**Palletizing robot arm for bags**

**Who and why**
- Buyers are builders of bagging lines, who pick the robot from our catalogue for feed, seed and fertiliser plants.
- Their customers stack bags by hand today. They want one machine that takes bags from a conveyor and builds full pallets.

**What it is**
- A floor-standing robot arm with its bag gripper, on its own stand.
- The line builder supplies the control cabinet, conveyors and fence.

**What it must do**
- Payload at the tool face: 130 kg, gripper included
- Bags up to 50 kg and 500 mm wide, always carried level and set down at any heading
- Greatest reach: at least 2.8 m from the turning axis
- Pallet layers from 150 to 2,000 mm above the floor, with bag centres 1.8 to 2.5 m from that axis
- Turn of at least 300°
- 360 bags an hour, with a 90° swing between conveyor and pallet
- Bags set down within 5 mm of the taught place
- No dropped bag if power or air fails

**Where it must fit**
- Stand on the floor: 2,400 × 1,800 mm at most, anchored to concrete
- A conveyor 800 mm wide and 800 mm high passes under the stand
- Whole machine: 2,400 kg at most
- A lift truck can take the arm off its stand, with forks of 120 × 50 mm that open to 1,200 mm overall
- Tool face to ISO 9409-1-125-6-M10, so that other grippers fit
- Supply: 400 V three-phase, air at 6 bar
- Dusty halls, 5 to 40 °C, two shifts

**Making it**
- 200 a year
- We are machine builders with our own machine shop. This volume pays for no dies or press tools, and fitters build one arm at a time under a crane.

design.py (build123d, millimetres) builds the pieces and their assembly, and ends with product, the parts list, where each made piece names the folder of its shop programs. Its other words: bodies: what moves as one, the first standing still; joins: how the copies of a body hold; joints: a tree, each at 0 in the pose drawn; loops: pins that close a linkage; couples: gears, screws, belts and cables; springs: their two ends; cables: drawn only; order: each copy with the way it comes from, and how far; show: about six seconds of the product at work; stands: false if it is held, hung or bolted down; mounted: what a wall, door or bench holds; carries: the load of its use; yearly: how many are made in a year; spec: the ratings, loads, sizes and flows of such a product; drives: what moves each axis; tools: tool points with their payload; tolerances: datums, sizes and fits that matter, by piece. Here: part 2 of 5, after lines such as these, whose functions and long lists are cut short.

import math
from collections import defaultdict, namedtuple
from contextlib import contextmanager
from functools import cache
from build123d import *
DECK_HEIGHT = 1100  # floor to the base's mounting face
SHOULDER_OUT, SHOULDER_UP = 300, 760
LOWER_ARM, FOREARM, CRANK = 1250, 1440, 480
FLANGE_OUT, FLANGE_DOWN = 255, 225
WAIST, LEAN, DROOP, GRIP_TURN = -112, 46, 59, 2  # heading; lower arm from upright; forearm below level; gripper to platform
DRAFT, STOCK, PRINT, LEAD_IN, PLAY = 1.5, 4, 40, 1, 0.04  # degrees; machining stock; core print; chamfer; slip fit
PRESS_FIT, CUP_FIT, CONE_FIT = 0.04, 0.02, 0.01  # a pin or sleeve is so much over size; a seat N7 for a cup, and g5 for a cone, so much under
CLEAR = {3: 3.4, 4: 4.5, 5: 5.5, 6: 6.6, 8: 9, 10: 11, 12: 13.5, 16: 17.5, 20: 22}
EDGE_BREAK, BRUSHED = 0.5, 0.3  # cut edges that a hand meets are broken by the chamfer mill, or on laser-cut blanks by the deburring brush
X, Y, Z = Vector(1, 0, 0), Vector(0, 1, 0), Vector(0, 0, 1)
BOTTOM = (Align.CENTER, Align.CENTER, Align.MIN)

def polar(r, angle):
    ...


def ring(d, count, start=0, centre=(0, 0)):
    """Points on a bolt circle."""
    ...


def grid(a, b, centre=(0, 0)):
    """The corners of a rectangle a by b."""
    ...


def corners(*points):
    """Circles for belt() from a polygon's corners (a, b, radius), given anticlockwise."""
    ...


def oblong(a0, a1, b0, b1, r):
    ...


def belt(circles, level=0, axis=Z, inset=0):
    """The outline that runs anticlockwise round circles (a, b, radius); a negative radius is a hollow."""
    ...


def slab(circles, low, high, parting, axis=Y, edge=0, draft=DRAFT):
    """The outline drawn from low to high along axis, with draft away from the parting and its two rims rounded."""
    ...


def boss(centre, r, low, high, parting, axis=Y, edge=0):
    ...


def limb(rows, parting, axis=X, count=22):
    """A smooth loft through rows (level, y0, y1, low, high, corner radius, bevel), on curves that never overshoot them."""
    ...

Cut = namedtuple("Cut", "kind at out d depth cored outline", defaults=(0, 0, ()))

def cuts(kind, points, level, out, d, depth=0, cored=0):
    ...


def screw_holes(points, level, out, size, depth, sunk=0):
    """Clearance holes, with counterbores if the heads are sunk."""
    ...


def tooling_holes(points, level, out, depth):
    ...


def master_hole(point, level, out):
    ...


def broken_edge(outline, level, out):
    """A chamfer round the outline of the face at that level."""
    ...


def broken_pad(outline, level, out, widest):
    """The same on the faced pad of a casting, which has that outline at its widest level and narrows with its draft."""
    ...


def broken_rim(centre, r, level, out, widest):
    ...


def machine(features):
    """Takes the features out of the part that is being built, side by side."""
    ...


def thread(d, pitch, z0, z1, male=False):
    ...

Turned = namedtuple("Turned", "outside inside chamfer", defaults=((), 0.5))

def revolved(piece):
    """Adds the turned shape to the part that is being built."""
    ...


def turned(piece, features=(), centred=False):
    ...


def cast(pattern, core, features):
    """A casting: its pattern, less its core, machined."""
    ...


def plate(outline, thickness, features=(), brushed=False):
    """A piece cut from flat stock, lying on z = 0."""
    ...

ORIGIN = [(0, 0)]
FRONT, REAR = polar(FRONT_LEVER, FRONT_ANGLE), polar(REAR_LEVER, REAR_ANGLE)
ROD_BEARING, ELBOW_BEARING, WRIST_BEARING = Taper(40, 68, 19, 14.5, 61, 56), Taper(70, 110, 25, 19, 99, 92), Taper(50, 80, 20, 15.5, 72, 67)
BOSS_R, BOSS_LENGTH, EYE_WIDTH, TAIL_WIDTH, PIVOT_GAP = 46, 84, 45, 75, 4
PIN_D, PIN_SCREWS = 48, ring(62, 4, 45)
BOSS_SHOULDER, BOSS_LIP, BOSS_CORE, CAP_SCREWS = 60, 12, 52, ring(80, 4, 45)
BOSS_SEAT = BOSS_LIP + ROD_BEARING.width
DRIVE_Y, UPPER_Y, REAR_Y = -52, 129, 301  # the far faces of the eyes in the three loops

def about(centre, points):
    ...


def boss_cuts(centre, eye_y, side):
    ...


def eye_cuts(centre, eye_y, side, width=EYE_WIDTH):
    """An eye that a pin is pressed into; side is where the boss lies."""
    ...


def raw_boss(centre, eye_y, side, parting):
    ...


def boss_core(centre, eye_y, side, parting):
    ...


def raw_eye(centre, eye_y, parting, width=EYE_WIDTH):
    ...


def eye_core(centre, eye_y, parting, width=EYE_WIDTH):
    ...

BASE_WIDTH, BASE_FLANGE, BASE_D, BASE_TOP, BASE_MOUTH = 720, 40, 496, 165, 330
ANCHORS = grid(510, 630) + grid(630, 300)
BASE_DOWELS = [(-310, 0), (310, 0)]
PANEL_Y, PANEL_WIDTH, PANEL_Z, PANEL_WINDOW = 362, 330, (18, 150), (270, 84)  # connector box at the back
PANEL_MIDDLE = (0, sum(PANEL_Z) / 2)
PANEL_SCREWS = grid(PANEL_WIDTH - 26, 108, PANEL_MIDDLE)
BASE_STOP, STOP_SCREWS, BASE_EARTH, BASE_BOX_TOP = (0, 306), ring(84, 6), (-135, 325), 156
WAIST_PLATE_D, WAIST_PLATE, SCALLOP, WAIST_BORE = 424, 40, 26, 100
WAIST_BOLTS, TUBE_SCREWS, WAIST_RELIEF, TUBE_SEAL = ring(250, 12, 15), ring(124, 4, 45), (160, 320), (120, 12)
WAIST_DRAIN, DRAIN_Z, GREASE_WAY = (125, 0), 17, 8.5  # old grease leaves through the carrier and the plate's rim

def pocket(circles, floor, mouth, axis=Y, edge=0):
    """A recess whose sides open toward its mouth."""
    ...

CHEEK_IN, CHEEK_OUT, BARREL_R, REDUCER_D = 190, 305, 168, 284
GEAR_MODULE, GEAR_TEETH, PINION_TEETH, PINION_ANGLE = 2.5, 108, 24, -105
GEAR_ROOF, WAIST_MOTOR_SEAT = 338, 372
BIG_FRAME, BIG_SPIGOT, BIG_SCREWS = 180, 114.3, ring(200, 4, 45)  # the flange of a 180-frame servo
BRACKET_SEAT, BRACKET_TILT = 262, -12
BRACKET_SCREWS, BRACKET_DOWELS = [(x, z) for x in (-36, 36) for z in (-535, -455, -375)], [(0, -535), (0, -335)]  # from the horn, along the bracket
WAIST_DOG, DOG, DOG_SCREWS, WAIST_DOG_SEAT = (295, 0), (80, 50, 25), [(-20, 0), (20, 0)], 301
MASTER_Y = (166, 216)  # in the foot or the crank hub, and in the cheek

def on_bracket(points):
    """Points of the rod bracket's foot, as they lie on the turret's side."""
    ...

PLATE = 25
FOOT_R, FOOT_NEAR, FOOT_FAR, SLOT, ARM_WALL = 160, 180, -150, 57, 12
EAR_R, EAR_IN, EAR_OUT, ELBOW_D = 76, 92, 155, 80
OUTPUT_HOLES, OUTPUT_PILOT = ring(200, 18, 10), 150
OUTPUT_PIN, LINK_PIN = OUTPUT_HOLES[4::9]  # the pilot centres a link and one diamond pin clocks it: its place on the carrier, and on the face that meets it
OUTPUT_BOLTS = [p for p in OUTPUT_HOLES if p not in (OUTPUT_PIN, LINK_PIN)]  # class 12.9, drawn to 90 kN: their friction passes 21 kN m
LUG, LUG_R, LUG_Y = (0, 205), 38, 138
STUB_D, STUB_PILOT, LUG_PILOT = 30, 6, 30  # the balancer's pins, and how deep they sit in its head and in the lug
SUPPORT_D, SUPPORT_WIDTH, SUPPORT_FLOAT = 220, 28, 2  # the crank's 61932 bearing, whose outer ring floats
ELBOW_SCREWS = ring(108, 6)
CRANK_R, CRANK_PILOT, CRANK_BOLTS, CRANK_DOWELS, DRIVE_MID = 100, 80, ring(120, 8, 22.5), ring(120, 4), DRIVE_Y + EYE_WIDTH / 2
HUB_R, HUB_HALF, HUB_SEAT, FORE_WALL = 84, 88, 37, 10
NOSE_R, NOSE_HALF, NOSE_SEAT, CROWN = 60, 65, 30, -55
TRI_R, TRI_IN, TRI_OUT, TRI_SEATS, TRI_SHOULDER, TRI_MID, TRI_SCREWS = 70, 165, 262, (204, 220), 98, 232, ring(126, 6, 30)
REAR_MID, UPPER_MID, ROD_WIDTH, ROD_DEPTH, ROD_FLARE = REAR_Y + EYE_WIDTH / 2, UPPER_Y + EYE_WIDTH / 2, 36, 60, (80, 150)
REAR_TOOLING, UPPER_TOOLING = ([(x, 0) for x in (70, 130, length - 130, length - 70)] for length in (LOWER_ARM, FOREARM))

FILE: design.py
def rod_cuts(length, eye_y, tooling):
    """A levelling rod's two eyes, with their rims broken."""
    middle = eye_y + EYE_WIDTH / 2
    rims = [c for x in (0, length) for side in (1, -1) for c in broken_rim((x, 0), BOSS_R, middle + side * EYE_WIDTH / 2, Y * side, middle)]
    return eye_cuts((0, 0), eye_y, 1) + eye_cuts((length, 0), eye_y, -1) + rims + tooling_holes(tooling, middle + ROD_WIDTH / 2, Y, ROD_WIDTH)


REAR_ROD_CUTS, UPPER_ROD_CUTS = rod_cuts(LOWER_ARM, REAR_Y, REAR_TOOLING), rod_cuts(FOREARM, UPPER_Y, UPPER_TOOLING)


def rod_bar(length, middle, edge):
    """The bar of a levelling rod, which flares into both its eyes."""
    run, sweep = ROD_FLARE
    flares = [(x, -ROD_DEPTH / 2 - sweep, -sweep) for x in (run, length - run)]
    outline = [(0, 0, BOSS_R - 4), *flares, (length, 0, BOSS_R - 4), *[(x, -z, r) for x, z, r in flares[::-1]]]
    return slab(outline, middle - ROD_WIDTH / 2, middle + ROD_WIDTH / 2, middle, edge=edge)


@cache
def rear_rod_pattern():
    with BuildPart() as part:
        add(rod_bar(LOWER_ARM, REAR_MID, 8))
        add([raw_eye((x, 0), REAR_Y, REAR_MID) for x in (0, LOWER_ARM)])
    return part.part


@cache
def rear_rod_core():
    return [eye_core((x, 0), REAR_Y, REAR_MID) for x in (0, LOWER_ARM)]


def make_rear_rod():
    return cast(rear_rod_pattern(), rear_rod_core(), REAR_ROD_CUTS)


@cache
def upper_rod_pattern():
    half = ROD_DEPTH / 2
    with BuildPart() as part:
        add(rod_bar(FOREARM, UPPER_MID, 7))
        add(slab(corners((690, -half + 4, 10), (750, -half - 13, 30), (1140, -half - 13, 20), (1175, -half + 4, 10), (1140, half + 3, 10), (720, half + 3, 10)), UPPER_MID - 24, UPPER_MID + 24, UPPER_MID, edge=6))
        add([raw_eye((x, 0), UPPER_Y, UPPER_MID) for x in (0, FOREARM)])
    return part.part


@cache
def upper_rod_core():
    return [eye_core((x, 0), UPPER_Y, UPPER_MID) for x in (0, FOREARM)]


def make_upper_rod():
    return cast(upper_rod_pattern(), upper_rod_core(), UPPER_ROD_CUTS)


# ---------------------------------------------------------------- Wrist: level, with its pivot at the origin
WRIST_HALF, WRIST_GAP, WRIST_MID, WRIST_SEAT, WRIST_FLOOR, WRIST_FRONT, WRIST_D = 125, 69, 58, -130, -101, 392, 60
SMALL_FRAME, SMALL_SPIGOT, SMALL_SCREWS = 130, 110, ring(145, 4, 45)  # the flange of a 130-frame servo
FLANGE_AT, WRIST_SCREWS, WRIST_CAP_SCREWS, WRIST_PILOT = (FLANGE_OUT, 0), ring(176, 12, 0), ring(86, 4, 45), 160
VALVE_SCREWS = [(y, z) for y in (-16, 22) for z in (-100, -58)]
WRIST_INLET, WRIST_MASTER, WRIST_FAR = (FLANGE_OUT + 23, -116), (FLANGE_OUT - 25, -114), -117  # for grease and for zeroing, on the far side
WRIST_OUTLINE = [(0, 0, NOSE_R - 2), (22, WRIST_SEAT + 11, 16), (250, WRIST_SEAT + 11, 16), (244, -62, 22), (150, -32, 40)]
TOWER_ROWS = [(WRIST_SEAT - 8, -120, 122, 60, 386, 60, 0), (-70, -112, 122, 62, 388, 58, 0), (0, -50, 122, 100, 388, 44, 0), (125, 30, 122, 205, 394, 18, 0), (215, 38, 121, 305, 424, 14, 0), (287, 44, 120, 372, 448, 12, 0)]
WRIST_ROOM = corners((78, -96, 14), (364, -96, 48), (364, 96, 48), (78, 96, 14))
EAR_RECESS = corners((14, WRIST_FLOOR - 2, 9), (110, WRIST_FLOOR - 2, 9), (110, -6, 9), (66, -6, 9), (42, -50, 20), (-6, -60, 9))
HORN_RECESS = corners((330, 90, 10), (374, 90, 10), (380, 135, 20), (414, 230, 10), (330, 230, 10))
EAR_TOOLING, FLOOR_TOOLING = [(50, -85), (120, -60)], grid(70, 90, (85, 0))
WRIST_CUTS = (tooling_holes(FLOOR_TOOLING, WRIST_FLOOR - 3, Z, 32) + [c for side in (1, -1) for c in tooling_holes(EAR_TOOLING, side * WRIST_HALF, Y * side, 58)]
              + boss_cuts(FRONT, UPPER_Y, -1) + cuts("face", [FLANGE_AT], WRIST_SEAT, -Z, 208, cored=SMALL_SPIGOT - 10) + cuts("bore", [FLANGE_AT], WRIST_SEAT, -Z, WRIST_PILOT, 5, SMALL_SPIGOT - 10)
              + cuts("tap", about(FLANGE_AT, WRIST_SCREWS), WRIST_SEAT, -Z, 8, 18) + cuts("face", [FLANGE_AT], WRIST_FLOOR, Z, 186, cored=SMALL_SPIGOT - 10)
              + cuts("bore", [FLANGE_AT], WRIST_FLOOR, Z, SMALL_SPIGOT, 25, SMALL_SPIGOT - 10) + cuts("tap", about(FLANGE_AT, SMALL_SCREWS), WRIST_FLOOR, Z, 8, 15)
              + [c for side in (1, -1) for c in cuts("face", ORIGIN, side * WRIST_HALF, Y * side, 112, cored=WRIST_D - 10) + cuts("bore", ORIGIN, side * WRIST_HALF, Y * side, WRIST_D, WRIST_HALF - WRIST_GAP + 2, WRIST_D - 10)
                 + cuts("tap", WRIST_CAP_SCREWS, side * WRIST_HALF, Y * side, 6, 14)]
              + cuts("face", [(15, -79)], WRIST_FRONT, X, 116) + cuts("tap", VALVE_SCREWS, WRIST_FRONT, X, 6, 14) + master_hole(WRIST_MASTER, 1 - WRIST_HALF, -Y)
              + cuts("hole", [WRIST_INLET], WRIST_FAR, -Y, GREASE_WAY, 74) + cuts("tap", [WRIST_INLET], WRIST_FAR, -Y, 10, 12))


@cache
def wrist_pattern():
    with BuildPart() as part:
        add(slab(WRIST_OUTLINE, -WRIST_HALF + 1, WRIST_HALF - 1, WRIST_MID, edge=8, draft=1))
        add(limb(TOWER_ROWS, WRIST_MID, Z, count=14) & slab(oblong(0, 500, WRIST_SEAT - 6.5, 400, 10), -140, 140, WRIST_MID, draft=1))
        add(pocket(corners((150, -85, 16), (250, -30, 40), (345, 190, 10), (150, 10, 16)), WRIST_HALF - 9, WRIST_HALF + 4, edge=7), mode=Mode.SUBTRACT)
        add([boss((0, 0), 54, -WRIST_HALF - STOCK, WRIST_HALF + STOCK, WRIST_MID), raw_boss(FRONT, UPPER_Y, -1, WRIST_MID), boss((303, -66), 27, 106, WRIST_HALF + 5, WRIST_MID, edge=4)])
        add(slab(oblong(370, WRIST_FRONT + STOCK, -112, -46, 6), -28, WRIST_MID, WRIST_MID))
    return part.part


@cache
def wrist_core():
    with BuildPart() as part:
        add([slab(oblong(-110, 150, WRIST_FLOOR - 3, 120, 14), -WRIST_GAP, WRIST_GAP, WRIST_MID, draft=0.5), slab(WRIST_ROOM, WRIST_FLOOR - 3, 300, WRIST_FLOOR - 3, Z, draft=0.2)])
        add([slab(EAR_RECESS, -WRIST_HALF + 22, WRIST_HALF - 22, WRIST_MID, edge=6, draft=0.5), pocket(HORN_RECESS, 98, -20, edge=6)])
        add(boss(FLANGE_AT, 90, -120, WRIST_FLOOR + 3, -120, Z), mode=Mode.SUBTRACT)
        add([boss((0, 0), WRIST_D / 2 - 4, -WRIST_HALF - PRINT, WRIST_HALF + PRINT, WRIST_MID), boss(FLANGE_AT, SMALL_SPIGOT / 2 - 5, WRIST_SEAT - PRINT, -80, WRIST_SEAT, Z)])
    return [part.part, boss_core(FRONT, UPPER_Y, -1, WRIST_MID)]


def make_wrist():
    return cast(wrist_pattern(), wrist_core(), WRIST_CUTS)


# ---------------------------------------------------------------- Turned pieces of the pivots, but for their caps and flanges
CAP_PLAY, PIN_FLANGE = 0.2, 8  # a cap's spigot is so much under size


def spacer(bearing, outside, length):
    return Turned([(outside, length)], [(bearing.bore + 0.1, length)])


def sleeve(bearing, ear, length):
    """Carries a shaft in its fork's second ear; pressed in, it closes on the shaft."""
    return Turned([(ear + PRESS_FIT, length)], [(bearing.bore, length)])


def rod_pin(eye):
    """A pin for an eye of that width, and its thread."""
    shoulder = PIN_FLANGE + eye + PIVOT_GAP + BOSS_LIP
    nut = shoulder + BOSS_LENGTH - 2 * BOSS_LIP
    return Turned([(76, PIN_FLANGE), (PIN_D + PRESS_FIT, shoulder), (ROD_BEARING.bore - CONE_FIT, nut - 3), (32.5, nut), (35, nut + 10)], chamfer=1), thread(35, 1.5, nut + 10, nut, True)


(ROD_PIN, ROD_PIN_THREAD), (TAIL_PIN, TAIL_PIN_THREAD), ROD_PIN_CUTS = rod_pin(EYE_WIDTH), rod_pin(TAIL_WIDTH), screw_holes(PIN_SCREWS, 0, -Z, 6, PIN_FLANGE)
ROD_RING = spacer(ROD_BEARING, PIN_D, BOSS_LENGTH - 2 * BOSS_SEAT)
ROD_CAP = Turned([(2 * BOSS_R - 2, 6), (ROD_BEARING.outside - CAP_PLAY, 6 + BOSS_LIP)], [(0, 6), (63, 6 + BOSS_LIP)])
ROD_CAP_CUTS = screw_holes(CAP_SCREWS, 0, -Z, 5, 6)

ELBOW_FLANGE = 12
ELBOW_CONE = HUB_HALF - HUB_SEAT + ELBOW_BEARING.width  # from the middle to the back of a cone
TRI_CONE, TRI_NUT = TRI_SEATS[0] - ELBOW_BEARING.width, TRI_SEATS[1] + ELBOW_BEARING.width
ELBOW_START = EAR_OUT + ELBOW_FLANGE
ELBOW_SHAFT = Turned([(128, ELBOW_FLANGE), (ELBOW_D + PRESS_FIT, ELBOW_START - ELBOW_CONE), (ELBOW_BEARING.bore - CONE_FIT, ELBOW_START + TRI_NUT - 4), (61.8, ELBOW_START + TRI_NUT), (65, ELBOW_START + TRI_NUT + 14)], chamfer=1)
ELBOW_SHAFT_CUTS, ELBOW_THREAD = screw_holes(ELBOW_SCREWS, 0, -Z, 8, ELBOW_FLANGE), thread(65, 2, ELBOW_START + TRI_NUT + 14, ELBOW_START + TRI_NUT, True)
ELBOW_SLEEVE = sleeve(ELBOW_BEARING, ELBOW_D, TRI_CONE - ELBOW_CONE)
ELBOW_RING, FORE_RING = (spacer(ELBOW_BEARING, ELBOW_D, length) for length in (TRI_SEATS[1] - TRI_SEATS[0], 2 * (HUB_HALF - HUB_SEAT)))
ELBOW_CAP = Turned([(2 * TRI_R - 2, 8), (ELBOW_BEARING.outside - CAP_PLAY, 8 + TRI_OUT - TRI_NUT)], [(0, 8), (102, 8 + TRI_OUT - TRI_NUT)])
ELBOW_CAP_CUTS = screw_holes(TRI_SCREWS, 0, -Z, 6, 8)

WRIST_FLANGE = 10
WRIST_CONE, WRIST_START, WRIST_NUT = NOSE_HALF - NOSE_SEAT + WRIST_BEARING.width, WRIST_HALF + WRIST_FLANGE, WRIST_HALF + 1
WRIST_SHAFT = Turned([(104, WRIST_FLANGE), (WRIST_D + PRESS_FIT, WRIST_START - WRIST_CONE), (WRIST_BEARING.bore - CONE_FIT, WRIST_START + WRIST_NUT - 3), (42.5, WRIST_START + WRIST_NUT), (45, WRIST_START + WRIST_NUT + 12)], chamfer=1)
WRIST_SHAFT_CUTS, WRIST_THREAD = screw_holes(WRIST_CAP_SCREWS, 0, -Z, 6, WRIST_FLANGE), thread(45, 1.5, WRIST_START + WRIST_NUT + 12, WRIST_START + WRIST_NUT, True)
WRIST_SLEEVE, WRIST_RING = sleeve(WRIST_BEARING, WRIST_D, WRIST_NUT - WRIST_CONE), spacer(WRIST_BEARING, WRIST_D, 2 * (NOSE_HALF - NOSE_SEAT))
WRIST_CAP = Turned([(104, 24)], [(0, 8), (70, 24)], 2)
WRIST_CAP_CUTS = screw_holes(WRIST_CAP_SCREWS, 0, -Z, 6, 24, sunk=6)


@cache
def make_rod_pin():
    return turned(ROD_PIN, ROD_PIN_CUTS, centred=True)


def make_tail_pin():
    return turned(TAIL_PIN, ROD_PIN_CUTS, centred=True)


def make_rod_spacer():
    return turned(ROD_RING)


def make_rod_cap():
    return turned(ROD_CAP, ROD_CAP_CUTS)


def make_elbow_shaft():
    return turned(ELBOW_SHAFT, ELBOW_SHAFT_CUTS, centred=True)


def make_elbow_sleeve():
    return turned(ELBOW_SLEEVE)


def make_elbow_spacer():
    return turned(ELBOW_RING)


def make_forearm_spacer():
    return turned(FORE_RING)


def make_elbow_cap():
    return turned(ELBOW_CAP, ELBOW_CAP_CUTS)


def make_wrist_shaft():
    return turned(WRIST_SHAFT, WRIST_SHAFT_CUTS, centred=True)


def make_wrist_sleeve():
    return turned(WRIST_SLEEVE)


def make_wrist_spacer():
    return turned(WRIST_RING)


def make_wrist_cap():
    return turned(WRIST_CAP, WRIST_CAP_CUTS)


# ---------------------------------------------------------------- Drive trains, but for the motor adapters and the tool flange
WAIST_SEAT = BASE_TOP + WAIST_PLATE - 5  # where the waist reducer stands
WAIST_RATIO, SHOULDER_RATIO, FLANGE_RATIO = 35.61, 159, 81
BIG_SHAFT, SMALL_SHAFT, SHAFT_SHOULDER = (35, 52, 10, 8), (22, 45, 6, 6), 6  # diameter, length, key's width and height
GEAR_SEAT, GEAR_FACE, PINION_FACE, BACKLASH, GEAR_SCREWS = 308, 22, 26, 0.15, ring(156, 6)
GEAR = Turned([(GEAR_MODULE * (GEAR_TEETH + 2), GEAR_FACE), (130, GEAR_ROOF - GEAR_SEAT), (120.02, GEAR_ROOF - GEAR_SEAT + 16)], [(136, 4), (104, GEAR_ROOF - GEAR_SEAT + 16)])
GEAR_CUTS = screw_holes(GEAR_SCREWS, GEAR_FACE, Z, 8, GEAR_FACE, sunk=9)
PINION_LENGTH, PINION_RECESS = WAIST_MOTOR_SEAT - SHAFT_SHOULDER - GEAR_SEAT, 11
PINION = Turned([(GEAR_MODULE * (PINION_TEETH + 2), PINION_FACE), (50, PINION_LENGTH)], [(44, PINION_RECESS), (BIG_SHAFT[0] + 0.02, PINION_LENGTH)])
PINION_KEYWAY = BIG_SHAFT[0] / 2 + 3.3
PINION_WASHER = Turned([(43, 4)], [(9, 4)])
TUBE_FLANGE = 8
CABLE_TUBE = Turned([(140, TUBE_FLANGE), (WAIST_BORE - PLAY, TUBE_FLANGE + WAIST_MOTOR_SEAT + 4 - BASE_TOP)], [(88, TUBE_FLANGE + WAIST_MOTOR_SEAT + 4 - BASE_TOP)], 1.5)
CABLE_TUBE_CUTS = screw_holes(TUBE_SCREWS, 0, -Z, 6, TUBE_FLANGE)
HUB_FLANGE, HUB_LENGTH = 27, FOOT_NEAR + DRIVE_Y
CRANK_HUB = Turned([(240, HUB_FLANGE), (176, FOOT_NEAR + FOOT_FAR + SUPPORT_FLOAT), (160.01, HUB_LENGTH), (CRANK_PILOT - PLAY, HUB_LENGTH + 6)], [(OUTPUT_PILOT, 7), (64, HUB_LENGTH + 6)], 1)
CRANK_HUB_CUTS = (cuts("tap", OUTPUT_BOLTS, 0, -Z, 16, HUB_FLANGE) + cuts("ream", [LINK_PIN], 0, -Z, 16, 16) + screw_holes(CRANK_BOLTS, 7, -Z, 16, HUB_LENGTH - 7, sunk=18) + cuts("ream", CRANK_DOWELS, HUB_LENGTH, Z, 16, 16)
                  + master_hole((0, FOOT_NEAR - MASTER_Y[0]), -CRANK_HUB.outside[0][0] / 2, -X))
CASE_END, CASE_PILOT, ADAPTER_FLANGE, ADAPTER = 143, 252, 14, 35
ADAPTER_SCREWS, ADAPTER_PLUGS, ADAPTER_PAD = ring(268, 8, 22.5), ring(214, 2, 90), oblong(-93, 93, -93, 93, 16)
ADAPTER_EDGE = broken_pad(ADAPTER_PAD, ADAPTER, Z, 0)
ADAPTER_CUTS = (cuts("face", ORIGIN, 0, -Z, REDUCER_D + 4, cored=104) + cuts("bore", ORIGIN, 0, -Z, CASE_PILOT, 5, 104) + cuts("bore", ORIGIN, ADAPTER, Z, BIG_SPIGOT, ADAPTER - 5, 104)
                + cuts("face", ORIGIN, ADAPTER, Z, 250, cored=104) + cuts("tap", BIG_SCREWS, ADAPTER, Z, 12, 20)
                + cuts("face", ADAPTER_SCREWS + ADAPTER_PLUGS, ADAPTER_FLANGE, Z, 20) + screw_holes(ADAPTER_SCREWS, ADAPTER_FLANGE, Z, 8, ADAPTER_FLANGE) + cuts("tap", ADAPTER_PLUGS, ADAPTER_FLANGE, Z, 10, ADAPTER_FLANGE - 5))
FLANGE_THICK, FLANGE_SCREWS, TOOL_SCREWS, TOOL_DOWEL = 20, ring(98, 12, 15), ring(125, 6), [polar(62.5, 30)]  # ISO 9409-1-125-6-M10
TOOL_FLANGE = Turned([(160, FLANGE_THICK)], [(80, 6), (50, FLANGE_THICK - 5), (70, FLANGE_THICK)])
TOOL_FLANGE_CUTS = screw_holes(FLANGE_SCREWS, 0, -Z, 8, FLANGE_THICK, sunk=9) + cuts("tap", TOOL_SCREWS, 0, -Z, 10, FLANGE_THICK) + cuts("ream", TOOL_DOWEL, 0, -Z, 10, 10) + master_hole((0, FLANGE_THICK / 2), -TOOL_FLANGE.outside[0][0] / 2, -Y)
POST_STUD, POST = 20, 180
STOP_POST = Turned([(16, POST_STUD - 4), (13, POST_STUD), (40, POST_STUD + POST)], chamfer=1)
STOP_POST_CUTS = cuts("tap", ORIGIN, POST_STUD + POST, Z, 10, 15) + [Cut("hole", Vector(20, 0, 80), X, 8, 40)]
POST_THREAD = thread(16, 2, 0, POST_STUD - 4, True)
STOP_FLANGE, STOP_SLEEVE, STOP_HEIGHT = 20, (44, 70, 40), WAIST_DOG_SEAT - 6 - BASE_BOX_TOP
# Struck at full speed and reach (4 kJ), the waist's post bends some 45 mm under 95 kN, which its screws and the dog's bear twice over; it is then renewed
WAIST_POST = Turned([(112, STOP_FLANGE), (50, STOP_HEIGHT - STOP_SLEEVE[2]), (STOP_SLEEVE[0], STOP_HEIGHT)], chamfer=1)
WAIST_POST_CUTS, DOG_CUTS = screw_holes(STOP_SCREWS, 0, -Z, 16, STOP_FLANGE), screw_holes(DOG_SCREWS, DOG[2], Z, 16, DOG[2])


def tooth_gaps(teeth, width):
    """The involute gaps of a spur gear, with a tooth on +x."""
    pitch, angle = GEAR_MODULE * teeth / 2, math.radians(20)
    base, root, tip = pitch * math.cos(angle), pitch - 1.25 * GEAR_MODULE, pitch + 1.2 * GEAR_MODULE
    involute = lambda a: math.tan(a) - a
    half = lambda r: math.degrees((math.pi * GEAR_MODULE + 2 * BACKLASH) / 4 / pitch - involute(angle) + involute(math.acos(min(base / r, 1))))
    start = max(base, root)
    flanks = [[Vector(*polar(r, 180 / teeth + side * half(r))) for r in (start + (tip - start) * (k / 5) ** 1.5 for k in range(6))] for side in (1, -1)]
    feet = [Vector(*polar(root, 180 / teeth + side * half(root))) for side in (1, -1)] if base > root else []
    floor = [flanks[0][0], *feet, flanks[1][0]]
    outline = Wire([Edge.make_spline(flanks[0]), Edge.make_line(flanks[0][-1], flanks[1][-1]), Edge.make_spline(flanks[1]), *(Edge.make_line(a, b) for a, b in zip(floor, floor[1:]))])
    gap = Solid.extrude(Face(outline), Z * (width + 2)).translate(-Z)
    return [gap.rotate(Axis.Z, 360 * k / teeth) for k in range(teeth)]


def make_centre_gear():
    with BuildPart() as part:
        revolved(GEAR)
        add(tooth_gaps(GEAR_TEETH, GEAR_FACE), mode=Mode.SUBTRACT)
        machine(GEAR_CUTS)
    return part.part


def make_waist_pinion():
    with BuildPart() as part:
        revolved(PINION)
        add(tooth_gaps(PINION_TEETH, PINION_FACE), mode=Mode.SUBTRACT)
        Box(PINION_KEYWAY, BIG_SHAFT[2], PINION_LENGTH, align=(Align.MIN, Align.CENTER, Align.MIN), mode=Mode.SUBTRACT)
    return part.part


def make_pinion_washer():
    return turned(PINION_WASHER)


def make_cable_tube():
    return turned(CABLE_TUBE, CABLE_TUBE_CUTS)


def make_crank_hub():
    return turned(CRANK_HUB, CRANK_HUB_CUTS)


@cache
def adapter_pattern():
    with BuildPart() as part:
        add([boss((0, 0), REDUCER_D / 2, -STOCK, ADAPTER_FLANGE + 2, -STOCK, Z), slab(ADAPTER_PAD, 0, ADAPTER + STOCK, -STOCK, Z)])
    return part.part


@cache
def adapter_core():
    return boss((0, 0), 52, -PRINT, ADAPTER + PRINT, -STOCK, Z)


def make_motor_adapter():
    return cast(adapter_pattern(), adapter_core(), ADAPTER_CUTS + ADAPTER_EDGE)


def make_tool_flange():
    return turned(TOOL_FLANGE, TOOL_FLANGE_CUTS)


def make_stop_post():
    return turned(STOP_POST, STOP_POST_CUTS)


def make_waist_stop():
    return turned(WAIST_POST, WAIST_POST_CUTS, centred=True)


def make_waist_dog():
    return bar(DOG, DOG_CUTS)


# ---------------------------------------------------------------- Spring balancer behind the turret: z from its trunnions toward the tail
TRUNNION, BALANCER_Y, CAN_D, CAN_WALL, CAN_FRONT, CAN_SEAT, CAN_END, DOME = (-290, SHOULDER_UP), 150, 220, 4, -180, -155, 300, 72
DOME_SHEET, CAN_START, CAN_SPIGOT, SPRING_PILOT, WIPER = 2, 30, 25, 10, (40, 7)
DRUM_AT, DRUM_SCREWS, LOBE = (-325, 545), ring(105, 6), (-330, 572, 100)
BALANCER_ROD, ROD_END, ROD_END_WIDTH, ROD_STUD, BUSH_D, BUSH_LENGTH = 715, 95, 20, 28, 34, 20  # eye to the spring's plate; eye to the collar
# 16.5 N/mm: 2.9 kN with the arm upright, 6.3 kN and 1.3 kN m at full lean; the wire then swings from 315 to 685 MPa
SPRING_D, SPRING_WIRE, SPRING_COILS, SPRING_FREE = 168, 16, 11.5, 660
SPRING_GUIDE = SPRING_D - 2 * SPRING_WIRE - 4
CAN_SCREWS, CAN_SCREW_Z = [polar(1, 60 * k) for k in range(6)], 13
CAN_HEAD = Turned([(CAN_D, CAN_START - CAN_FRONT), (CAN_D - 2 * CAN_WALL - 0.6, CAN_START + CAN_SPIGOT - CAN_FRONT)], [(0, CAN_SEAT - CAN_FRONT), (SPRING_D + 8, CAN_START + CAN_SPIGOT - CAN_FRONT)], 0)
CAN_HEAD_CUTS = ([c for side in (1, -1) for c in cuts("bore", [(0, -CAN_FRONT)], side * CAN_D / 2, Y * side, STUB_D, STUB_PILOT) + cuts("tap", [(0, -CAN_FRONT)], side * (CAN_D / 2 - STUB_PILOT), Y * side, 16, 16)]
                 + [Cut("tap", Vector(*p) * (CAN_D / 2 - CAN_WALL) + Z * (CAN_START + CAN_SCREW_Z - CAN_FRONT), Vector(*p), 6, 10) for p in CAN_SCREWS])
CAN_BORES = [(BUSH_D, CAN_SEAT - CAN_FRONT + SPRING_PILOT + 1), WIPER]
CAN_TUBE = Turned([(CAN_D, CAN_END - CAN_START)], [(CAN_D - 2 * CAN_WALL, CAN_END - CAN_START)], 0)
CAN_CUTS = [Cut("hole", Vector(*p) * CAN_D / 2 + Z * CAN_SCREW_Z, Vector(*p), CLEAR[6], CAN_WALL + 1) for p in CAN_SCREWS]
SPRING_DISC, ROD_TAIL = 12, 46  # the plate behind its pilot; the rod's end that takes plate and nut
SPRING_PLATE = Turned([(SPRING_GUIDE, SPRING_PILOT), (SPRING_D + 8, SPRING_PILOT + SPRING_DISC)], [(20.5, SPRING_PILOT + SPRING_DISC)], 1)
# The spring is shut in under a press, and the collar then holds it, 3 mm short of the upright arm's lug.
# To pin or unpin the eye, a split distance piece is laid between collar and head, and the arm leans until the eye is free.
COLLAR = SHOULDER_OUT - TRUNNION[0] - LUG[1] - 3 + CAN_FRONT - ROD_END
STUD, STUD_THREAD = [(20, ROD_STUD - 5), (16.4, ROD_STUD)], thread(20, 2.5, 0, ROD_STUD - 5, True)
STOP_COLLAR = Turned([*STUD, (50, ROD_STUD + COLLAR)], chamfer=1)
STOP_COLLAR_CUTS = cuts("tap", ORIGIN, ROD_STUD + COLLAR, Z, 20, ROD_STUD + 5) + cuts("hole", [(0, 60)], 25, X, 10, 50)
SPRING_ROD_LENGTH = ROD_STUD + BALANCER_ROD - ROD_END - COLLAR - SPRING_PILOT
SPRING_ROD = Turned([*STUD, (STUB_D - 0.1, SPRING_ROD_LENGTH), (20, SPRING_ROD_LENGTH + ROD_TAIL)], chamfer=1)
SPRING_ROD_THREADS = STUD_THREAD + thread(20, 2.5, SPRING_ROD_LENGTH + ROD_TAIL, SPRING_ROD_LENGTH + 17, True)
STUB_OUT, LUG_OUT = (6 + width + 2 for width in (PLATE, ROD_END_WIDTH))
STUB_HEAD, LUG_HEAD = 4.5, 5.5  # the can floats 1.5 each way between the stubs' heads, more than plate and cheek vary in thickness
STUB, LUG_PIN = (Turned([(42, head), (STUB_D - PLAY, length)], [(CLEAR[16], length)]) for head, length in ((STUB_HEAD, STUB_OUT + STUB_PILOT), (LUG_HEAD, LUG_OUT + LUG_PILOT)))
CHEEK_Y = BALANCER_Y - CAN_D / 2 - 2
DRUM = Turned([(130, BRACKET_SEAT - CHEEK_Y)], [(80, BRACKET_SEAT - CHEEK_Y)], 1)
DRUM_CUTS = cuts("tap", DRUM_SCREWS, 0, -Z, 12, 24) + cuts("tap", DRUM_SCREWS, BRACKET_SEAT - CHEEK_Y, Z, 12, 24)
BALANCER_PLATE = [LOBE, (-125, 402, -68), *[(*p, 22) for p in on_bracket([(-38, -538), (38, -538), (38, -300)])], (-175, 752, -60), (*TRUNNION, 44)]
BALANCER_CHEEK = [(*DRUM_AT, 70), (*TRUNNION, 42)]
BALANCER_CHEEK_CUTS = screw_holes(about(DRUM_AT, DRUM_SCREWS), PLATE, Z, 12, PLATE) + cuts("ream", [TRUNNION], PLATE, Z, BUSH_D, PLATE)
BALANCER_PLATE_CUTS = BALANCER_CHEEK_CUTS + screw_holes(on_bracket(BRACKET_SCREWS), PLATE, Z, 16, PLATE) + cuts("ream", on_bracket(BRACKET_DOWELS), PLATE, Z, 16, PLATE)
LUG_REACH = Vector(SHOULDER_OUT - TRUNNION[0] - LUG[1] * math.cos(math.radians(LEAN)), LUG[1] * math.sin(math.radians(LEAN)))
SPRING_FITTED = BALANCER_ROD - LUG_REACH.length - CAN_SEAT


def make_balancer_head():
    with BuildPart() as part:
        revolved(CAN_HEAD)
        chamfer(part.edges().group_by(Axis.Z)[-1].sort_by(SortBy.LENGTH)[-1], LEAD_IN)
        with Locations((0, 0, CAN_SEAT - CAN_FRONT)):
            Cylinder(SPRING_GUIDE / 2, SPRING_PILOT, align=BOTTOM)
        machine(CAN_HEAD_CUTS + [c for d, depth in CAN_BORES for c in cuts("bore", ORIGIN, 0, -Z, d, depth)])
    return part.part


def make_balancer_tube():
    return turned(CAN_TUBE, CAN_CUTS)


def make_balancer_dome():
    r, sheet = CAN_D / 2, DOME_SHEET
    with BuildPart() as part:
        with BuildSketch(Plane.XZ):
            with BuildLine():
                Polyline((r - DOME + 2, -sheet), (0, -sheet), (0, 0), (r - DOME + 2, 0))
                RadiusArc((r - DOME + 2, 0), (r - sheet, DOME - 2 - sheet), -(DOME - 2 - sheet))
                Polyline((r - sheet, DOME - 2 - sheet), (r - sheet, DOME), (r, DOME), (r, DOME - 2 - sheet))
                RadiusArc((r, DOME - 2 - sheet), (r - DOME + 2, -sheet), DOME - 2)
            make_face()
        revolve(axis=Axis.Z)
    return part.part


def make_balancer_spring():
    return turned(Turned([(SPRING_D, SPRING_FITTED)], [(SPRING_D - 2 * SPRING_WIRE, SPRING_FITTED)], 0))


def make_spring_plate():
    return turned(SPRING_PLATE)


def make_spring_rod():
    return turned(SPRING_ROD)


def make_stop_collar():
    return turned(STOP_COLLAR, STOP_COLLAR_CUTS)


def make_stub_pin():
    return turned(STUB)


def make_lug_pin():
    return turned(LUG_PIN)


def make_balancer_drum():
    return turned(DRUM, DRUM_CUTS)


def make_balancer_plate():
    return plate(BALANCER_PLATE, PLATE, BALANCER_PLATE_CUTS, brushed=True)


def make_balancer_cheek():
    return plate(BALANCER_CHEEK, PLATE, BALANCER_CHEEK_CUTS, brushed=True)


# ---------------------------------------------------------------- Platform
LEG_X, LEG_Y, LEG, BEAM, RAIL, TUBE_WALL, DECK, FOOT, LEG_CAP = 910, 600, 180, 150, 60, 6, (1560, 1200, 20), (320, 15), 5
BEARER_X, RAIL_Z, RAIL_POST_X = 150, 260, 475
DECK_SEAT, DECK_SKIM = 980, 2  # the base's seat is faced after welding
DECK_UNDER = DECK_HEIGHT + DECK_SKIM - DECK[2]
BEAM_Z = DECK_UNDER - BEAM / 2
TUBES = {"leg": (LEG, TUBE_WALL, DECK_UNDER + 2 - FOOT[1]), "long beam": (BEAM, TUBE_WALL, 2 * LEG_X - LEG), "cross beam": (BEAM, TUBE_WALL, 2 * LEG_Y - LEG), "bearer": (BEAM, TUBE_WALL, 2 * LEG_Y - BEAM),
         "rail": (RAIL, 3, 2 * LEG_X - LEG), "rail post": (RAIL, 3, BEAM_Z - BEAM / 2 - RAIL_Z - RAIL / 2)}
BOX_AT, BOX, BOX_SHEET = (726, 450), (348, 340, 252), 2
BOX_FEET, TERMINAL_SCREWS = grid(150, 160, (-60, 0)), [(-60, -120), (-60, 120)]
TRAY_EARTH, HOOD_EARTH, DECK_EARTH = (40, -120), (0, 120), (-250, 470)
DECK_TOOLING = grid(1040, 300) + grid(500, 1080)
DECK_OUTLINE = oblong(-DECK[0] / 2, DECK[0] / 2, -DECK[1] / 2, DECK[1] / 2, 10)

DECK_HOLES = cuts("tap", about(BOX_AT, [*BOX_FEET, TRAY_EARTH]) + [DECK_EARTH], DECK[2], Z, 6, DECK[2]) + cuts("tap", about(BOX_AT, TERMINAL_SCREWS), DECK[2], Z, 4, 11) + tooling_holes(DECK_TOOLING, DECK[2], Z, DECK[2])
SEAT_LEFT = DECK[2] - DECK_SKIM
SEAT_PINS = 12  # how deep the base's pins stand in their blind holes
SEAT_CUTS = cuts("face", ORIGIN, SEAT_LEFT, Z, DECK_SEAT) + cuts("tap", ANCHORS, SEAT_LEFT, Z, 20, SEAT_LEFT) + cuts("ream", BASE_DOWELS, SEAT_LEFT, Z, 16, SEAT_PINS)
DECK_EDGES = broken_edge(DECK_OUTLINE, 0, -Z), broken_edge(DECK_OUTLINE, DECK[2], Z)
DECK_CUTS = DECK_HOLES + SEAT_CUTS + DECK_EDGES[0] + DECK_EDGES[1]
FOOT_OUTLINE, FOOT_CUTS = oblong(-FOOT[0] / 2, FOOT[0] / 2, -FOOT[0] / 2, FOOT[0] / 2, 15), screw_holes(grid(255, 255), FOOT[1], Z, 20, FOOT[1])
CAP_OUTLINE, CAP_CUTS = oblong(3 - LEG / 2, LEG / 2 - 3, 3 - LEG / 2, LEG / 2 - 3, 9), cuts("hole", ORIGIN, LEG_CAP, Z, 6, LEG_CAP)


def square_tube(size, wall, length):
    with BuildPart() as part:
        with BuildSketch():
            RectangleRounded(size, size, 2 * wall)
            RectangleRounded(size - 2 * wall, size - 2 * wall, wall, mode=Mode.SUBTRACT)
        extrude(amount=length)
    return part.part


def make_leg():
    return square_tube(*TUBES["leg"])


def make_long_beam():
    return square_tube(*TUBES["long beam"])


def make_cross_beam():
    return square_tube(*TUBES["cross beam"])


def make_bearer():
    return square_tube(*TUBES["bearer"])


def make_rail():
    return square_tube(*TUBES["rail"])


def make_rail_post():
    return square_tube(*TUBES["rail post"])


def make_deck():
    return plate(DECK_OUTLINE, DECK[2], DECK_CUTS)


def make_foot_plate():
    return plate(FOOT_OUTLINE, FOOT[1], FOOT_CUTS, brushed=True)


def make_leg_cap():
    return plate(CAP_OUTLINE, LEG_CAP, CAP_CUTS)


# A channel folded from sheet: the web lies on z = 0, the legs rise at x = +-width / 2; radius is the bends' inner one
Channel = namedtuple("Channel", "width height length sheet radius")


def channel(form, features, brushed=False):
    half, t, r = form.width / 2, form.sheet, form.radius
    outline = corners((-half, 0, r + t), (half, 0, r + t), (half, form.height, 0), (half - t, form.height, 0), (half - t, t, r), (t - half, t, r), (t - half, form.height, 0), (-half, form.height, 0))
    with BuildPart() as part:
        extrude(Face(belt(outline, 0, Y)), form.length / 2, both=True)
        if brushed:
            chamfer(part.faces().filter_by(Axis.Y).edges() + part.edges().filter_by(Axis.Y).group_by(Axis.Z)[-1], BRUSHED)
        machine(features)
    return part.part


# Junction box: a tray with the glands, under a hood; a sponge seal runs round the tray's whole edge, and the hood squeezes it by a third
BOX_GAP, BOX_SEAL, HOOD_LIFT = 2, (4, 3), 0.5
BOX_TRAY = Channel(BOX[0], BOX[2] - BOX_SHEET - BOX_GAP, BOX[1] - 2 * (BOX_SHEET + BOX_GAP), BOX_SHEET, BOX_SHEET)
BOX_HOOD = Channel(BOX[1], BOX[2] - HOOD_LIFT, BOX[0] + 2 * (BOX_SEAL[0] - BOX_SHEET), BOX_SHEET, BOX_SHEET)
HARNESS_D, GLAND_D, GLANDS_LEFT, GLANDS_RIGHT = 24, 32, [(-80, 212), (-10, 162)], [(-90, 218), (-30, 182), (30, 132)]
BOX_BAR, BAR_Z = (BOX[0] - 2 * BOX_SHEET, 20, 20), 15
HOOD_SCREWS = [(x, BAR_Z) for x in (-120, 120)]
BAR_SCREWS = [(side * (BOX[1] / 2 - BOX_SHEET - BOX_BAR[1] / 2), BAR_Z) for side in (1, -1)]
BOX_TRAY_CUTS = (screw_holes([*BOX_FEET, TRAY_EARTH], BOX_SHEET, Z, 6, BOX_SHEET) + screw_holes(TERMINAL_SCREWS, BOX_SHEET, Z, 4, BOX_SHEET) + [c for side in (1, -1) for c in screw_holes(BAR_SCREWS, side * BOX[0] / 2, X * side, 5, BOX_SHEET)]
                 + cuts("hole", GLANDS_LEFT, -BOX[0] / 2, -X, GLAND_D + 0.5, BOX_SHEET) + cuts("hole", GLANDS_RIGHT, BOX[0] / 2, X, GLAND_D + 0.5, BOX_SHEET))
BOX_HOOD_CUTS = [c for side in (1, -1) for c in screw_holes([(x, BOX[2] - z) for x, z in HOOD_SCREWS], side * BOX[1] / 2, X * side, 5, BOX_SHEET)] + screw_holes([HOOD_EARTH], BOX[1] / 2, X, 6, BOX_SHEET)
BOX_BAR_CUTS = [c for side in (1, -1) for c in cuts("tap", [(0, BOX_BAR[2] / 2)], side * BOX_BAR[0] / 2, X * side, 5, 12)] + cuts("tap", [(x, BOX_BAR[2] / 2) for x, _ in HOOD_SCREWS], BOX_BAR[1] / 2, Y, 5, 12)


def bar(size, features):
    """Flat bar along x, lying on z = 0."""
    with BuildPart() as part:
        Box(*size, align=BOTTOM)
        machine(features)
    return part.part


def make_box_tray():
    return channel(BOX_TRAY, BOX_TRAY_CUTS, brushed=True)


def make_box_hood():
    return channel(BOX_HOOD, BOX_HOOD_CUTS, brushed=True)


def make_box_bar():
    return bar(BOX_BAR, BOX_BAR_CUTS)


def make_box_seal():
    width, height = BOX_SEAL
    with BuildPart() as part:
        with BuildSketch(Plane.YZ) as outside:
            with Locations((0, HOOD_LIFT)):
                Rectangle(BOX_TRAY.length + 2 * height, BOX_TRAY.height + height - HOOD_LIFT, align=(Align.CENTER, Align.MIN))
            fillet(outside.vertices().group_by(Axis.Y)[-1], height)
            Rectangle(BOX_TRAY.length, 2 * BOX_TRAY.height, mode=Mode.SUBTRACT)
        extrude(amount=BOX_HOOD.length / 2, both=True)
        with Locations((0, 0, HOOD_LIFT + width)):
            Box(BOX_HOOD.length - 2 * width, 2 * BOX[1], BOX[2], align=BOTTOM, mode=Mode.SUBTRACT)
    return part.part


# Connector plate at the back of the base, with the brake release buttons and their board
PANEL, SOCKETS, SOCKET_D, SOCKET_BACKSHELL, BOARD, BOARD_AT, BOARD_STAND = 4, [(-98, 0), (-24, 0)], 57, 60, (76, 70, 1.6), (92, 0), 25
BUTTON_GRID, AIR_INLET, AIR_INLET_D = grid(32, 28), (30, -18), 20
BUTTONS, BOARD_SCREWS, SOCKET_SCREWS, BUTTON_D = about(BOARD_AT, BUTTON_GRID), grid(66, 60), grid(49, 49), 12
BOARD_INLET, BOARD_OUTLETS, BOARD_BUTTONS_Y, PANEL_EARTH = (-17, -28), [(x, 22) for x in (-21, -7, 7, 21)], -12, (42, 30)
LAMPS, LIGHT_PIPE = [(x + 2.5, 0) for x, _ in BOARD_OUTLETS], 3
GUARD, GUARD_OUTLINE, GUARD_SCREWS = 12, oblong(-29, 29, -26, 26, 5), [(0, -20), (0, 20)]  # the buttons lie 8 deep in it, where only a fingertip reaches them
GUARD_CUTS = cuts("hole", BUTTON_GRID, GUARD, Z, 18, GUARD) + cuts("hole", LAMPS, GUARD, Z, 4.5, GUARD) + screw_holes(GUARD_SCREWS, GUARD, Z, 4, GUARD)
PANEL_OUTLINE = oblong(-PANEL_WIDTH / 2, PANEL_WIDTH / 2, (PANEL_Z[0] - PANEL_Z[1]) / 2, (PANEL_Z[1] - PANEL_Z[0]) / 2, 6)
PANEL_CUTS = (screw_holes(about((0, -PANEL_MIDDLE[1]), PANEL_SCREWS) + [PANEL_EARTH], PANEL, Z, 6, PANEL) + cuts("hole", SOCKETS, PANEL, Z, SOCKET_D + 0.5, PANEL) + cuts("hole", BUTTONS, PANEL, Z, BUTTON_D + 0.2, PANEL)
              + cuts("tap", [p for s in SOCKETS for p in about(s, SOCKET_SCREWS)], PANEL, Z, 4, PANEL) + screw_holes(about(BOARD_AT, BOARD_SCREWS), PANEL, Z, 3, PANEL) + cuts("ream", about(BOARD_AT, LAMPS), PANEL, Z, LIGHT_PIPE, PANEL)
              + cuts("hole", [AIR_INLET], PANEL, Z, AIR_INLET_D + 0.5, PANEL) + cuts("tap", about(BOARD_AT, GUARD_SCREWS), PANEL, Z, 4, PANEL))


def make_connector_plate():
    return plate(PANEL_OUTLINE, PANEL, PANEL_CUTS, brushed=True)


def make_button_guard():
    return plate(GUARD_OUTLINE, GUARD, GUARD_CUTS)


def make_brake_board():
    return plate(oblong(-BOARD[0] / 2, BOARD[0] / 2, -BOARD[1] / 2, BOARD[1] / 2, 2), BOARD[2], cuts("hole", BOARD_SCREWS, BOARD[2], Z, 3.2, BOARD[2]))


# Valve bracket on the wrist's front, in the wrist's y and z
VALVE_PLATE, VALVE_AT, VALVE_BLOCK, MANIFOLD, VALVE_PORTS, FITTING = 5, (-88, -8), (96, 78, 58), 25, [16 * k - 32 for k in range(5)], 12
VALVE_FEEDS = [(-26, 20), (0, 20)]  # air and signals enter the block from behind
VALVE_FEET = about(VALVE_AT, [(-38, 0), (38, 0)])
VALVE_OUTLINE = corners((-28, -112, 6), (34, -112, 6), (34, -42, 20), (-30, 34, 10), (-138, 34, 6), (-138, -50, 6), (-28, -50, 6))
VALVE_BRACKET_CUTS = screw_holes(VALVE_SCREWS, VALVE_PLATE, Z, 6, VALVE_PLATE) + cuts("tap", VALVE_FEET, VALVE_PLATE, Z, 5, VALVE_PLATE) + cuts("hole", about(VALVE_AT, VALVE_FEEDS), VALVE_PLATE, Z, 20, VALVE_PLATE)


def make_valve_bracket():
    return plate(VALVE_OUTLINE, VALVE_PLATE, VALVE_BRACKET_CUTS)


# ---------------------------------------------------------------- Bag gripper: from the tool flange's face, jaws along x
COUPLER_THICK, PROFILE, BEAM_X, BEAM_HALF, BEAM_TOP, POST_Y, GRIP_PLATE = 15, 40, 150, 420, -203, 170, 10
BEAM_BOTTOM = BEAM_TOP - 2 * PROFILE
GRIP_HEAD = Channel(430, 72, 340, 10, 15)  # the posts stand on the flat between its bends
HEAD_UNDER = -COUPLER_THICK - GRIP_HEAD.sheet
POST_LENGTH = HEAD_UNDER - BEAM_TOP
JAW_Y, BLOCK_HEIGHT, BLOCK_SCREWS, SHAFT_D, SHAFT_HALF, CROSS_PIN = 340, 29, 90, 25, 270, 8
JAW_Z = BEAM_BOTTOM - GRIP_PLATE - BLOCK_HEIGHT
ARM_X, ARM_THICK, LEVER_X, LEVER_THICK, LEVER, HUB = 255, 20, 30.5, 15, 125, 24
BAR, BAR_OUT, BAR_DOWN, BAR_LENGTH, TINE_D, TINE_X = 25, 52.5, (98, 198), 644, 12, [120 * k - 300 for k in range(6)]
TINE_TOP, TINE_STRAIGHT, TINE_BEND, TINE_ANGLE, TINE_TIP, TINE_THREAD = -68, 244, 24, 82, 190, 58  # shut, the tips stand 140 apart under the bag
CLEVIS, JAW_STROKE = (140, -255), 100
PAD, PAD_WALL, PAD_TOP, PAD_STROKE, GUIDE_X, GUIDE_D, FOAM = (336, 400, 60), 5, -581, 200, 85, 20, 25
SENSOR_POST, SENSOR_X, SENSOR_Y, SENSOR_TOP = (215, 20, 40), BEAM_X + PROFILE / 2, 20, -105
HEAD_BOX_SCREWS = [(122, 30), (122, 60)]

COUPLER = Turned([(160, COUPLER_THICK), (80 - PLAY, COUPLER_THICK + 5)], [(50, COUPLER_THICK + 5)])
HEAD_DOWELS = [*TOOL_DOWEL, tuple(-v for v in TOOL_DOWEL[0])]
COUPLER_CUTS = screw_holes(TOOL_SCREWS, COUPLER_THICK, Z, 10, COUPLER_THICK) + cuts("ream", HEAD_DOWELS, COUPLER_THICK, Z, 10, COUPLER_THICK)
GRIP_HEAD_CUTS = (screw_holes([(y, x) for x, y in TOOL_SCREWS], GRIP_HEAD.sheet, Z, 10, GRIP_HEAD.sheet) + screw_holes(grid(2 * POST_Y, 2 * BEAM_X), GRIP_HEAD.sheet, Z, 8, GRIP_HEAD.sheet)
                  + cuts("tap", HEAD_BOX_SCREWS, -GRIP_HEAD.width / 2, -X, 4, GRIP_HEAD.sheet) + cuts("ream", [(y, x) for x, y in HEAD_DOWELS], GRIP_HEAD.sheet, Z, 10, GRIP_HEAD.sheet))
BEAM_BOLTS = [s * y for s in (1, -1) for y in (POST_Y, JAW_Y - BLOCK_SCREWS / 2, JAW_Y + BLOCK_SCREWS / 2)]
GRIP_BEAM_CUTS = screw_holes([(0, y + BEAM_HALF) for y in BEAM_BOLTS], PROFILE, Y, 8, 2 * PROFILE) + screw_holes([(h, BEAM_HALF - SENSOR_Y) for h in (-20, 20)], PROFILE / 2, X, 8, PROFILE)
GRIP_POST_CUTS = cuts("tap", ORIGIN, 0, -Z, 8, 24) + cuts("tap", ORIGIN, POST_LENGTH, Z, 8, 24)
CYLINDER_SCREWS = grid(56.5, 56.5)  # ISO 21287, bore 63
BUSH_SCREWS, CLEVIS_SCREWS = ring(43, 4, 45), [(0, -12), (0, 12)]
GUIDES, CLEVISES = [(-GUIDE_X, 0), (GUIDE_X, 0)], [(0, -CLEVIS[0]), (0, CLEVIS[0])]
CENTRE_OUTLINE = oblong(-BEAM_X - 20, BEAM_X + 20, -POST_Y - 24, POST_Y + 24, 8)
CENTRE_CUTS = (screw_holes(grid(2 * BEAM_X, 2 * POST_Y) + CYLINDER_SCREWS + [p for c in CLEVISES for p in about(c, CLEVIS_SCREWS)], GRIP_PLATE, Z, 8, GRIP_PLATE) + cuts("hole", ORIGIN, GRIP_PLATE, Z, 24, GRIP_PLATE)
               + cuts("ream", GUIDES, GRIP_PLATE, Z, 32, GRIP_PLATE) + cuts("tap", [p for g in GUIDES for p in about(g, BUSH_SCREWS)], GRIP_PLATE, Z, 5, GRIP_PLATE))
TIE_OUTLINE = corners((-236, -58, 8), (-48, -58, 6), (-48, 47, 8), (48, 47, 8), (48, -58, 6), (236, -58, 8), (236, 72, 8), (-236, 72, 8))  # y outward from the jaw's shaft
TIE_CUTS = screw_holes(grid(2 * BEAM_X, BLOCK_SCREWS), GRIP_PLATE, Z, 8, GRIP_PLATE)
JAW_SHAFT = Turned([(SHAFT_D - PLAY, 2 * SHAFT_HALF)], chamfer=1)
JAW_SHAFT_CUTS = cuts("ream", [(0, SHAFT_HALF + s * x) for s in (1, -1) for x in (ARM_X, LEVER_X)], SHAFT_D / 2, X, CROSS_PIN, SHAFT_D)
ARM_FACE = BAR_OUT + BAR / 2
ARM_OUTLINE = [(0, 0, HUB), (ARM_FACE - 40, -78, -40), (ARM_FACE + 4, -214, 4), (ARM_FACE + 26, -214, 4), (ARM_FACE - 30, -62, 60)]  # x outward
ARM_PIN_HOLE = 2 * HUB + 2
ARM_CUTS = cuts("ream", ORIGIN, ARM_THICK, Z, SHAFT_D, ARM_THICK) + cuts("ream", [(0, ARM_THICK / 2)], -HUB, -X, CROSS_PIN, ARM_PIN_HOLE) + screw_holes([(-z, ARM_THICK / 2) for z in BAR_DOWN], ARM_FACE + 30, X, 8, 30)
LEVER_OUTLINE = [(0, 0, HUB), (0, LEVER, 16)]
LEVER_CUTS = cuts("ream", ORIGIN, LEVER_THICK, Z, SHAFT_D, LEVER_THICK) + cuts("ream", [(0, LEVER)], LEVER_THICK, Z, 14, LEVER_THICK) + cuts("ream", [(0, LEVER_THICK / 2)], HUB, X, CROSS_PIN, 2 * HUB)
JAW_BAR_CUTS = cuts("hole", [(x, 0) for x in TINE_X], BAR, Z, TINE_D + 0.3, BAR) + cuts("tap", [(s * ARM_X, BAR / 2) for s in (1, -1)], BAR / 2, Y, 8, BAR)
GUIDE_ROD = Turned([(GUIDE_D, 340)], chamfer=1)
GUIDE_ROD_CUTS = cuts("tap", ORIGIN, 0, -Z, 10, 22)
PAD_PORTS = grid(PAD[1] - 16, 34)  # screw ports along the profile
PAD_CUTS = (screw_holes([(0, PAD[0] / 2 + x) for x in (-GUIDE_X, 0, GUIDE_X)], PAD[2] / 2, Y, 10, PAD_WALL) + cuts("hole", [(0, PAD[0] / 2 + x) for x in (-GUIDE_X, 0, GUIDE_X)], -PAD[2] / 2, -Y, 20, PAD_WALL)
            + cuts("tap", PAD_PORTS, 0, -Z, 5, 14) + cuts("tap", PAD_PORTS, PAD[0], Z, 5, 14))
PAD_END_OUTLINE, PAD_END_CUTS = oblong(-PAD[1] / 2, PAD[1] / 2, -PAD[2] / 2, PAD[2] / 2, 2), screw_holes(PAD_PORTS, 2, Z, 5, 2)
FOAM_OUTLINE = oblong(-PAD[0] / 2 - 6, PAD[0] / 2 + 6, -PAD[1] / 2 - 4, PAD[1] / 2 + 4, 10)
SENSOR_ROOT, SENSOR_BOLTS, SENSOR_SCREWS = [(SENSOR_X + 20, z) for z in (-120, -144)], [(315, -134), (425, -134)], [(518, -76), (518, -106)]
SENSOR_POST_CUTS = (screw_holes([(z - SENSOR_TOP + SENSOR_POST[0] / 2, 0) for z in (BEAM_TOP - 20, BEAM_TOP - 60)], SENSOR_POST[2], Z, 8, SENSOR_POST[2])
                    + cuts("tap", [(z - SENSOR_TOP + SENSOR_POST[0] / 2, 20) for _, z in SENSOR_ROOT], SENSOR_POST[1] / 2, Y, 6, SENSOR_POST[1]))
SENSOR_ARM = corners((160, -156, 4), (430, -156, 30), (460, -186, 10), (530, -186, 6), (530, -58, 6), (490, -58, 30), (420, -94, 80), (270, -94, 90), (185, HEAD_UNDER - 1, 10), (168, HEAD_UNDER - 1, 4))
SENSOR_STRIP = oblong(162, 455, -156, -110, 5)
SENSOR_STRIP_CUTS = screw_holes(SENSOR_ROOT + SENSOR_BOLTS, 4, Z, 6, 4)
SENSOR_ARM_CUTS = screw_holes(SENSOR_ROOT + SENSOR_BOLTS, 2, Z, 6, 2) + screw_holes(SENSOR_SCREWS, 2, Z, 4, 2)


def slot_profile(cells):
    """Outline and core holes of a 40-series T-slot profile, one or two cells high."""
    half, slot = PROFILE / 2, [(-4.1, 0), (-4.1, 4), (-10, 4), (-10, 7), (-5, 12), (5, 12), (10, 7), (10, 4), (4.1, 4), (4.1, 0)]
    middles = [PROFILE * (k - (cells - 1) / 2) for k in range(cells)]
    outline = []
    for turn, reach, width, places in ((0, cells * half, half, [0]), (90, half, cells * half, middles), (180, cells * half, half, [0]), (270, half, cells * half, middles)):
        side = [(2 - width, 0), *[(m + a, b) for m in places for a, b in slot], (width - 2, 0)]
        outline += [tuple(round(v, 3) for v in Vector(a, b - reach).rotate(Axis.Z, turn))[:2] for a, b in side]
    return outline, [about((0, m), ring(6.8, 24)) for m in middles]


def pad_profile():
    """Outline and chambers of the pad's hollow profile, which has two grooves in each side."""
    a, b, web = PAD[1] / 2, PAD[2] / 2, 4
    side = [(a - 1, -b), (a, 1 - b), *[p for z in (-8, 8) for p in ((a, z - 1.5), (a - 2, z - 1.5), (a - 2, z + 1.5), (a, z + 1.5))], (a, b - 1), (a - 1, b)]
    pitch = (PAD[1] - 2 * 16 + web) / 5
    return side + [(-x, -z) for x, z in side], [grid(pitch - web, PAD[2] - 2 * PAD_WALL, (k * pitch, 0)) for k in range(-2, 3)]


def extrusion(profile, length, features):
    outline, holes = profile
    with BuildPart() as part:
        with BuildSketch():
            Polygon(*outline, align=None)
            for hole in holes:
                Polygon(*hole, align=None, mode=Mode.SUBTRACT)
        extrude(amount=length)
        machine(features)
    return part.part


def make_coupler():
    return turned(COUPLER, COUPLER_CUTS)


def make_gripper_head():
    return channel(GRIP_HEAD, GRIP_HEAD_CUTS, brushed=True)


def make_gripper_post():
    return extrusion(slot_profile(1), POST_LENGTH, GRIP_POST_CUTS)


def make_gripper_beam():
    return extrusion(slot_profile(2), 2 * BEAM_HALF, GRIP_BEAM_CUTS)


def make_centre_plate():
    return plate(CENTRE_OUTLINE, GRIP_PLATE, CENTRE_CUTS, brushed=True)


def make_tie_plate():
    return plate(TIE_OUTLINE, GRIP_PLATE, TIE_CUTS, brushed=True)


def make_jaw_shaft():
    return turned(JAW_SHAFT, JAW_SHAFT_CUTS)


def make_jaw_arm():
    with BuildPart() as part:
        add(plate(ARM_OUTLINE, ARM_THICK, ARM_CUTS))
        with Locations(Plane((ARM_PIN_HOLE - HUB, 0, ARM_THICK / 2), z_dir=X)):
            Cone(CROSS_PIN / 2, 0, 0.4 * CROSS_PIN, align=BOTTOM, mode=Mode.SUBTRACT)  # the drill's point
    return part.part


def make_jaw_lever():
    return plate(LEVER_OUTLINE, LEVER_THICK, LEVER_CUTS)


def make_jaw_bar():
    return bar((BAR_LENGTH, BAR, BAR), JAW_BAR_CUTS)


@cache
def make_tine():
    with BuildPart() as part:
        with BuildLine(Plane.XZ) as path:
            Line((0, 0), (0, -TINE_STRAIGHT))
            JernArc((0, -TINE_STRAIGHT), (0, -1), TINE_BEND, TINE_ANGLE)
            knee = (TINE_BEND * (1 - math.cos(math.radians(TINE_ANGLE))), -TINE_STRAIGHT - TINE_BEND * math.sin(math.radians(TINE_ANGLE)))
            PolarLine(knee, TINE_TIP, TINE_ANGLE - 90)
        with BuildSketch():
            Circle(TINE_D / 2)
        sweep(path=path.wire())
        chamfer(part.faces().filter_by(GeomType.PLANE).edges(), 1.5)
    return part.part


def make_guide_rod():
    return turned(GUIDE_ROD, GUIDE_ROD_CUTS)


def make_pad_body():
    return extrusion(pad_profile(), PAD[0], PAD_CUTS)


def make_pad_end():
    return plate(PAD_END_OUTLINE, 2, PAD_END_CUTS, brushed=True)


def make_pad_foam():
    return plate(FOAM_OUTLINE, FOAM)


def make_sensor_post():
    return bar(SENSOR_POST, SENSOR_POST_CUTS)


def make_sensor_arm():
    return plate(SENSOR_ARM, 2, SENSOR_ARM_CUTS, brushed=True)


def make_sensor_strip():
    return plate(SENSOR_STRIP, 4, SENSOR_STRIP_CUTS)


# ---------------------------------------------------------------- Bought: fasteners, bearings and seals
NUT = {6: (10, 5.2), 8: (13, 6.8), 12: (18, 10.8), 20: (30, 18)}
WASHERS = {"Conical washer": (17, 24, 2), "Bonded seal": (16.7, 24, 1.5), "Heavy washer": (10.5, 25, 4)}
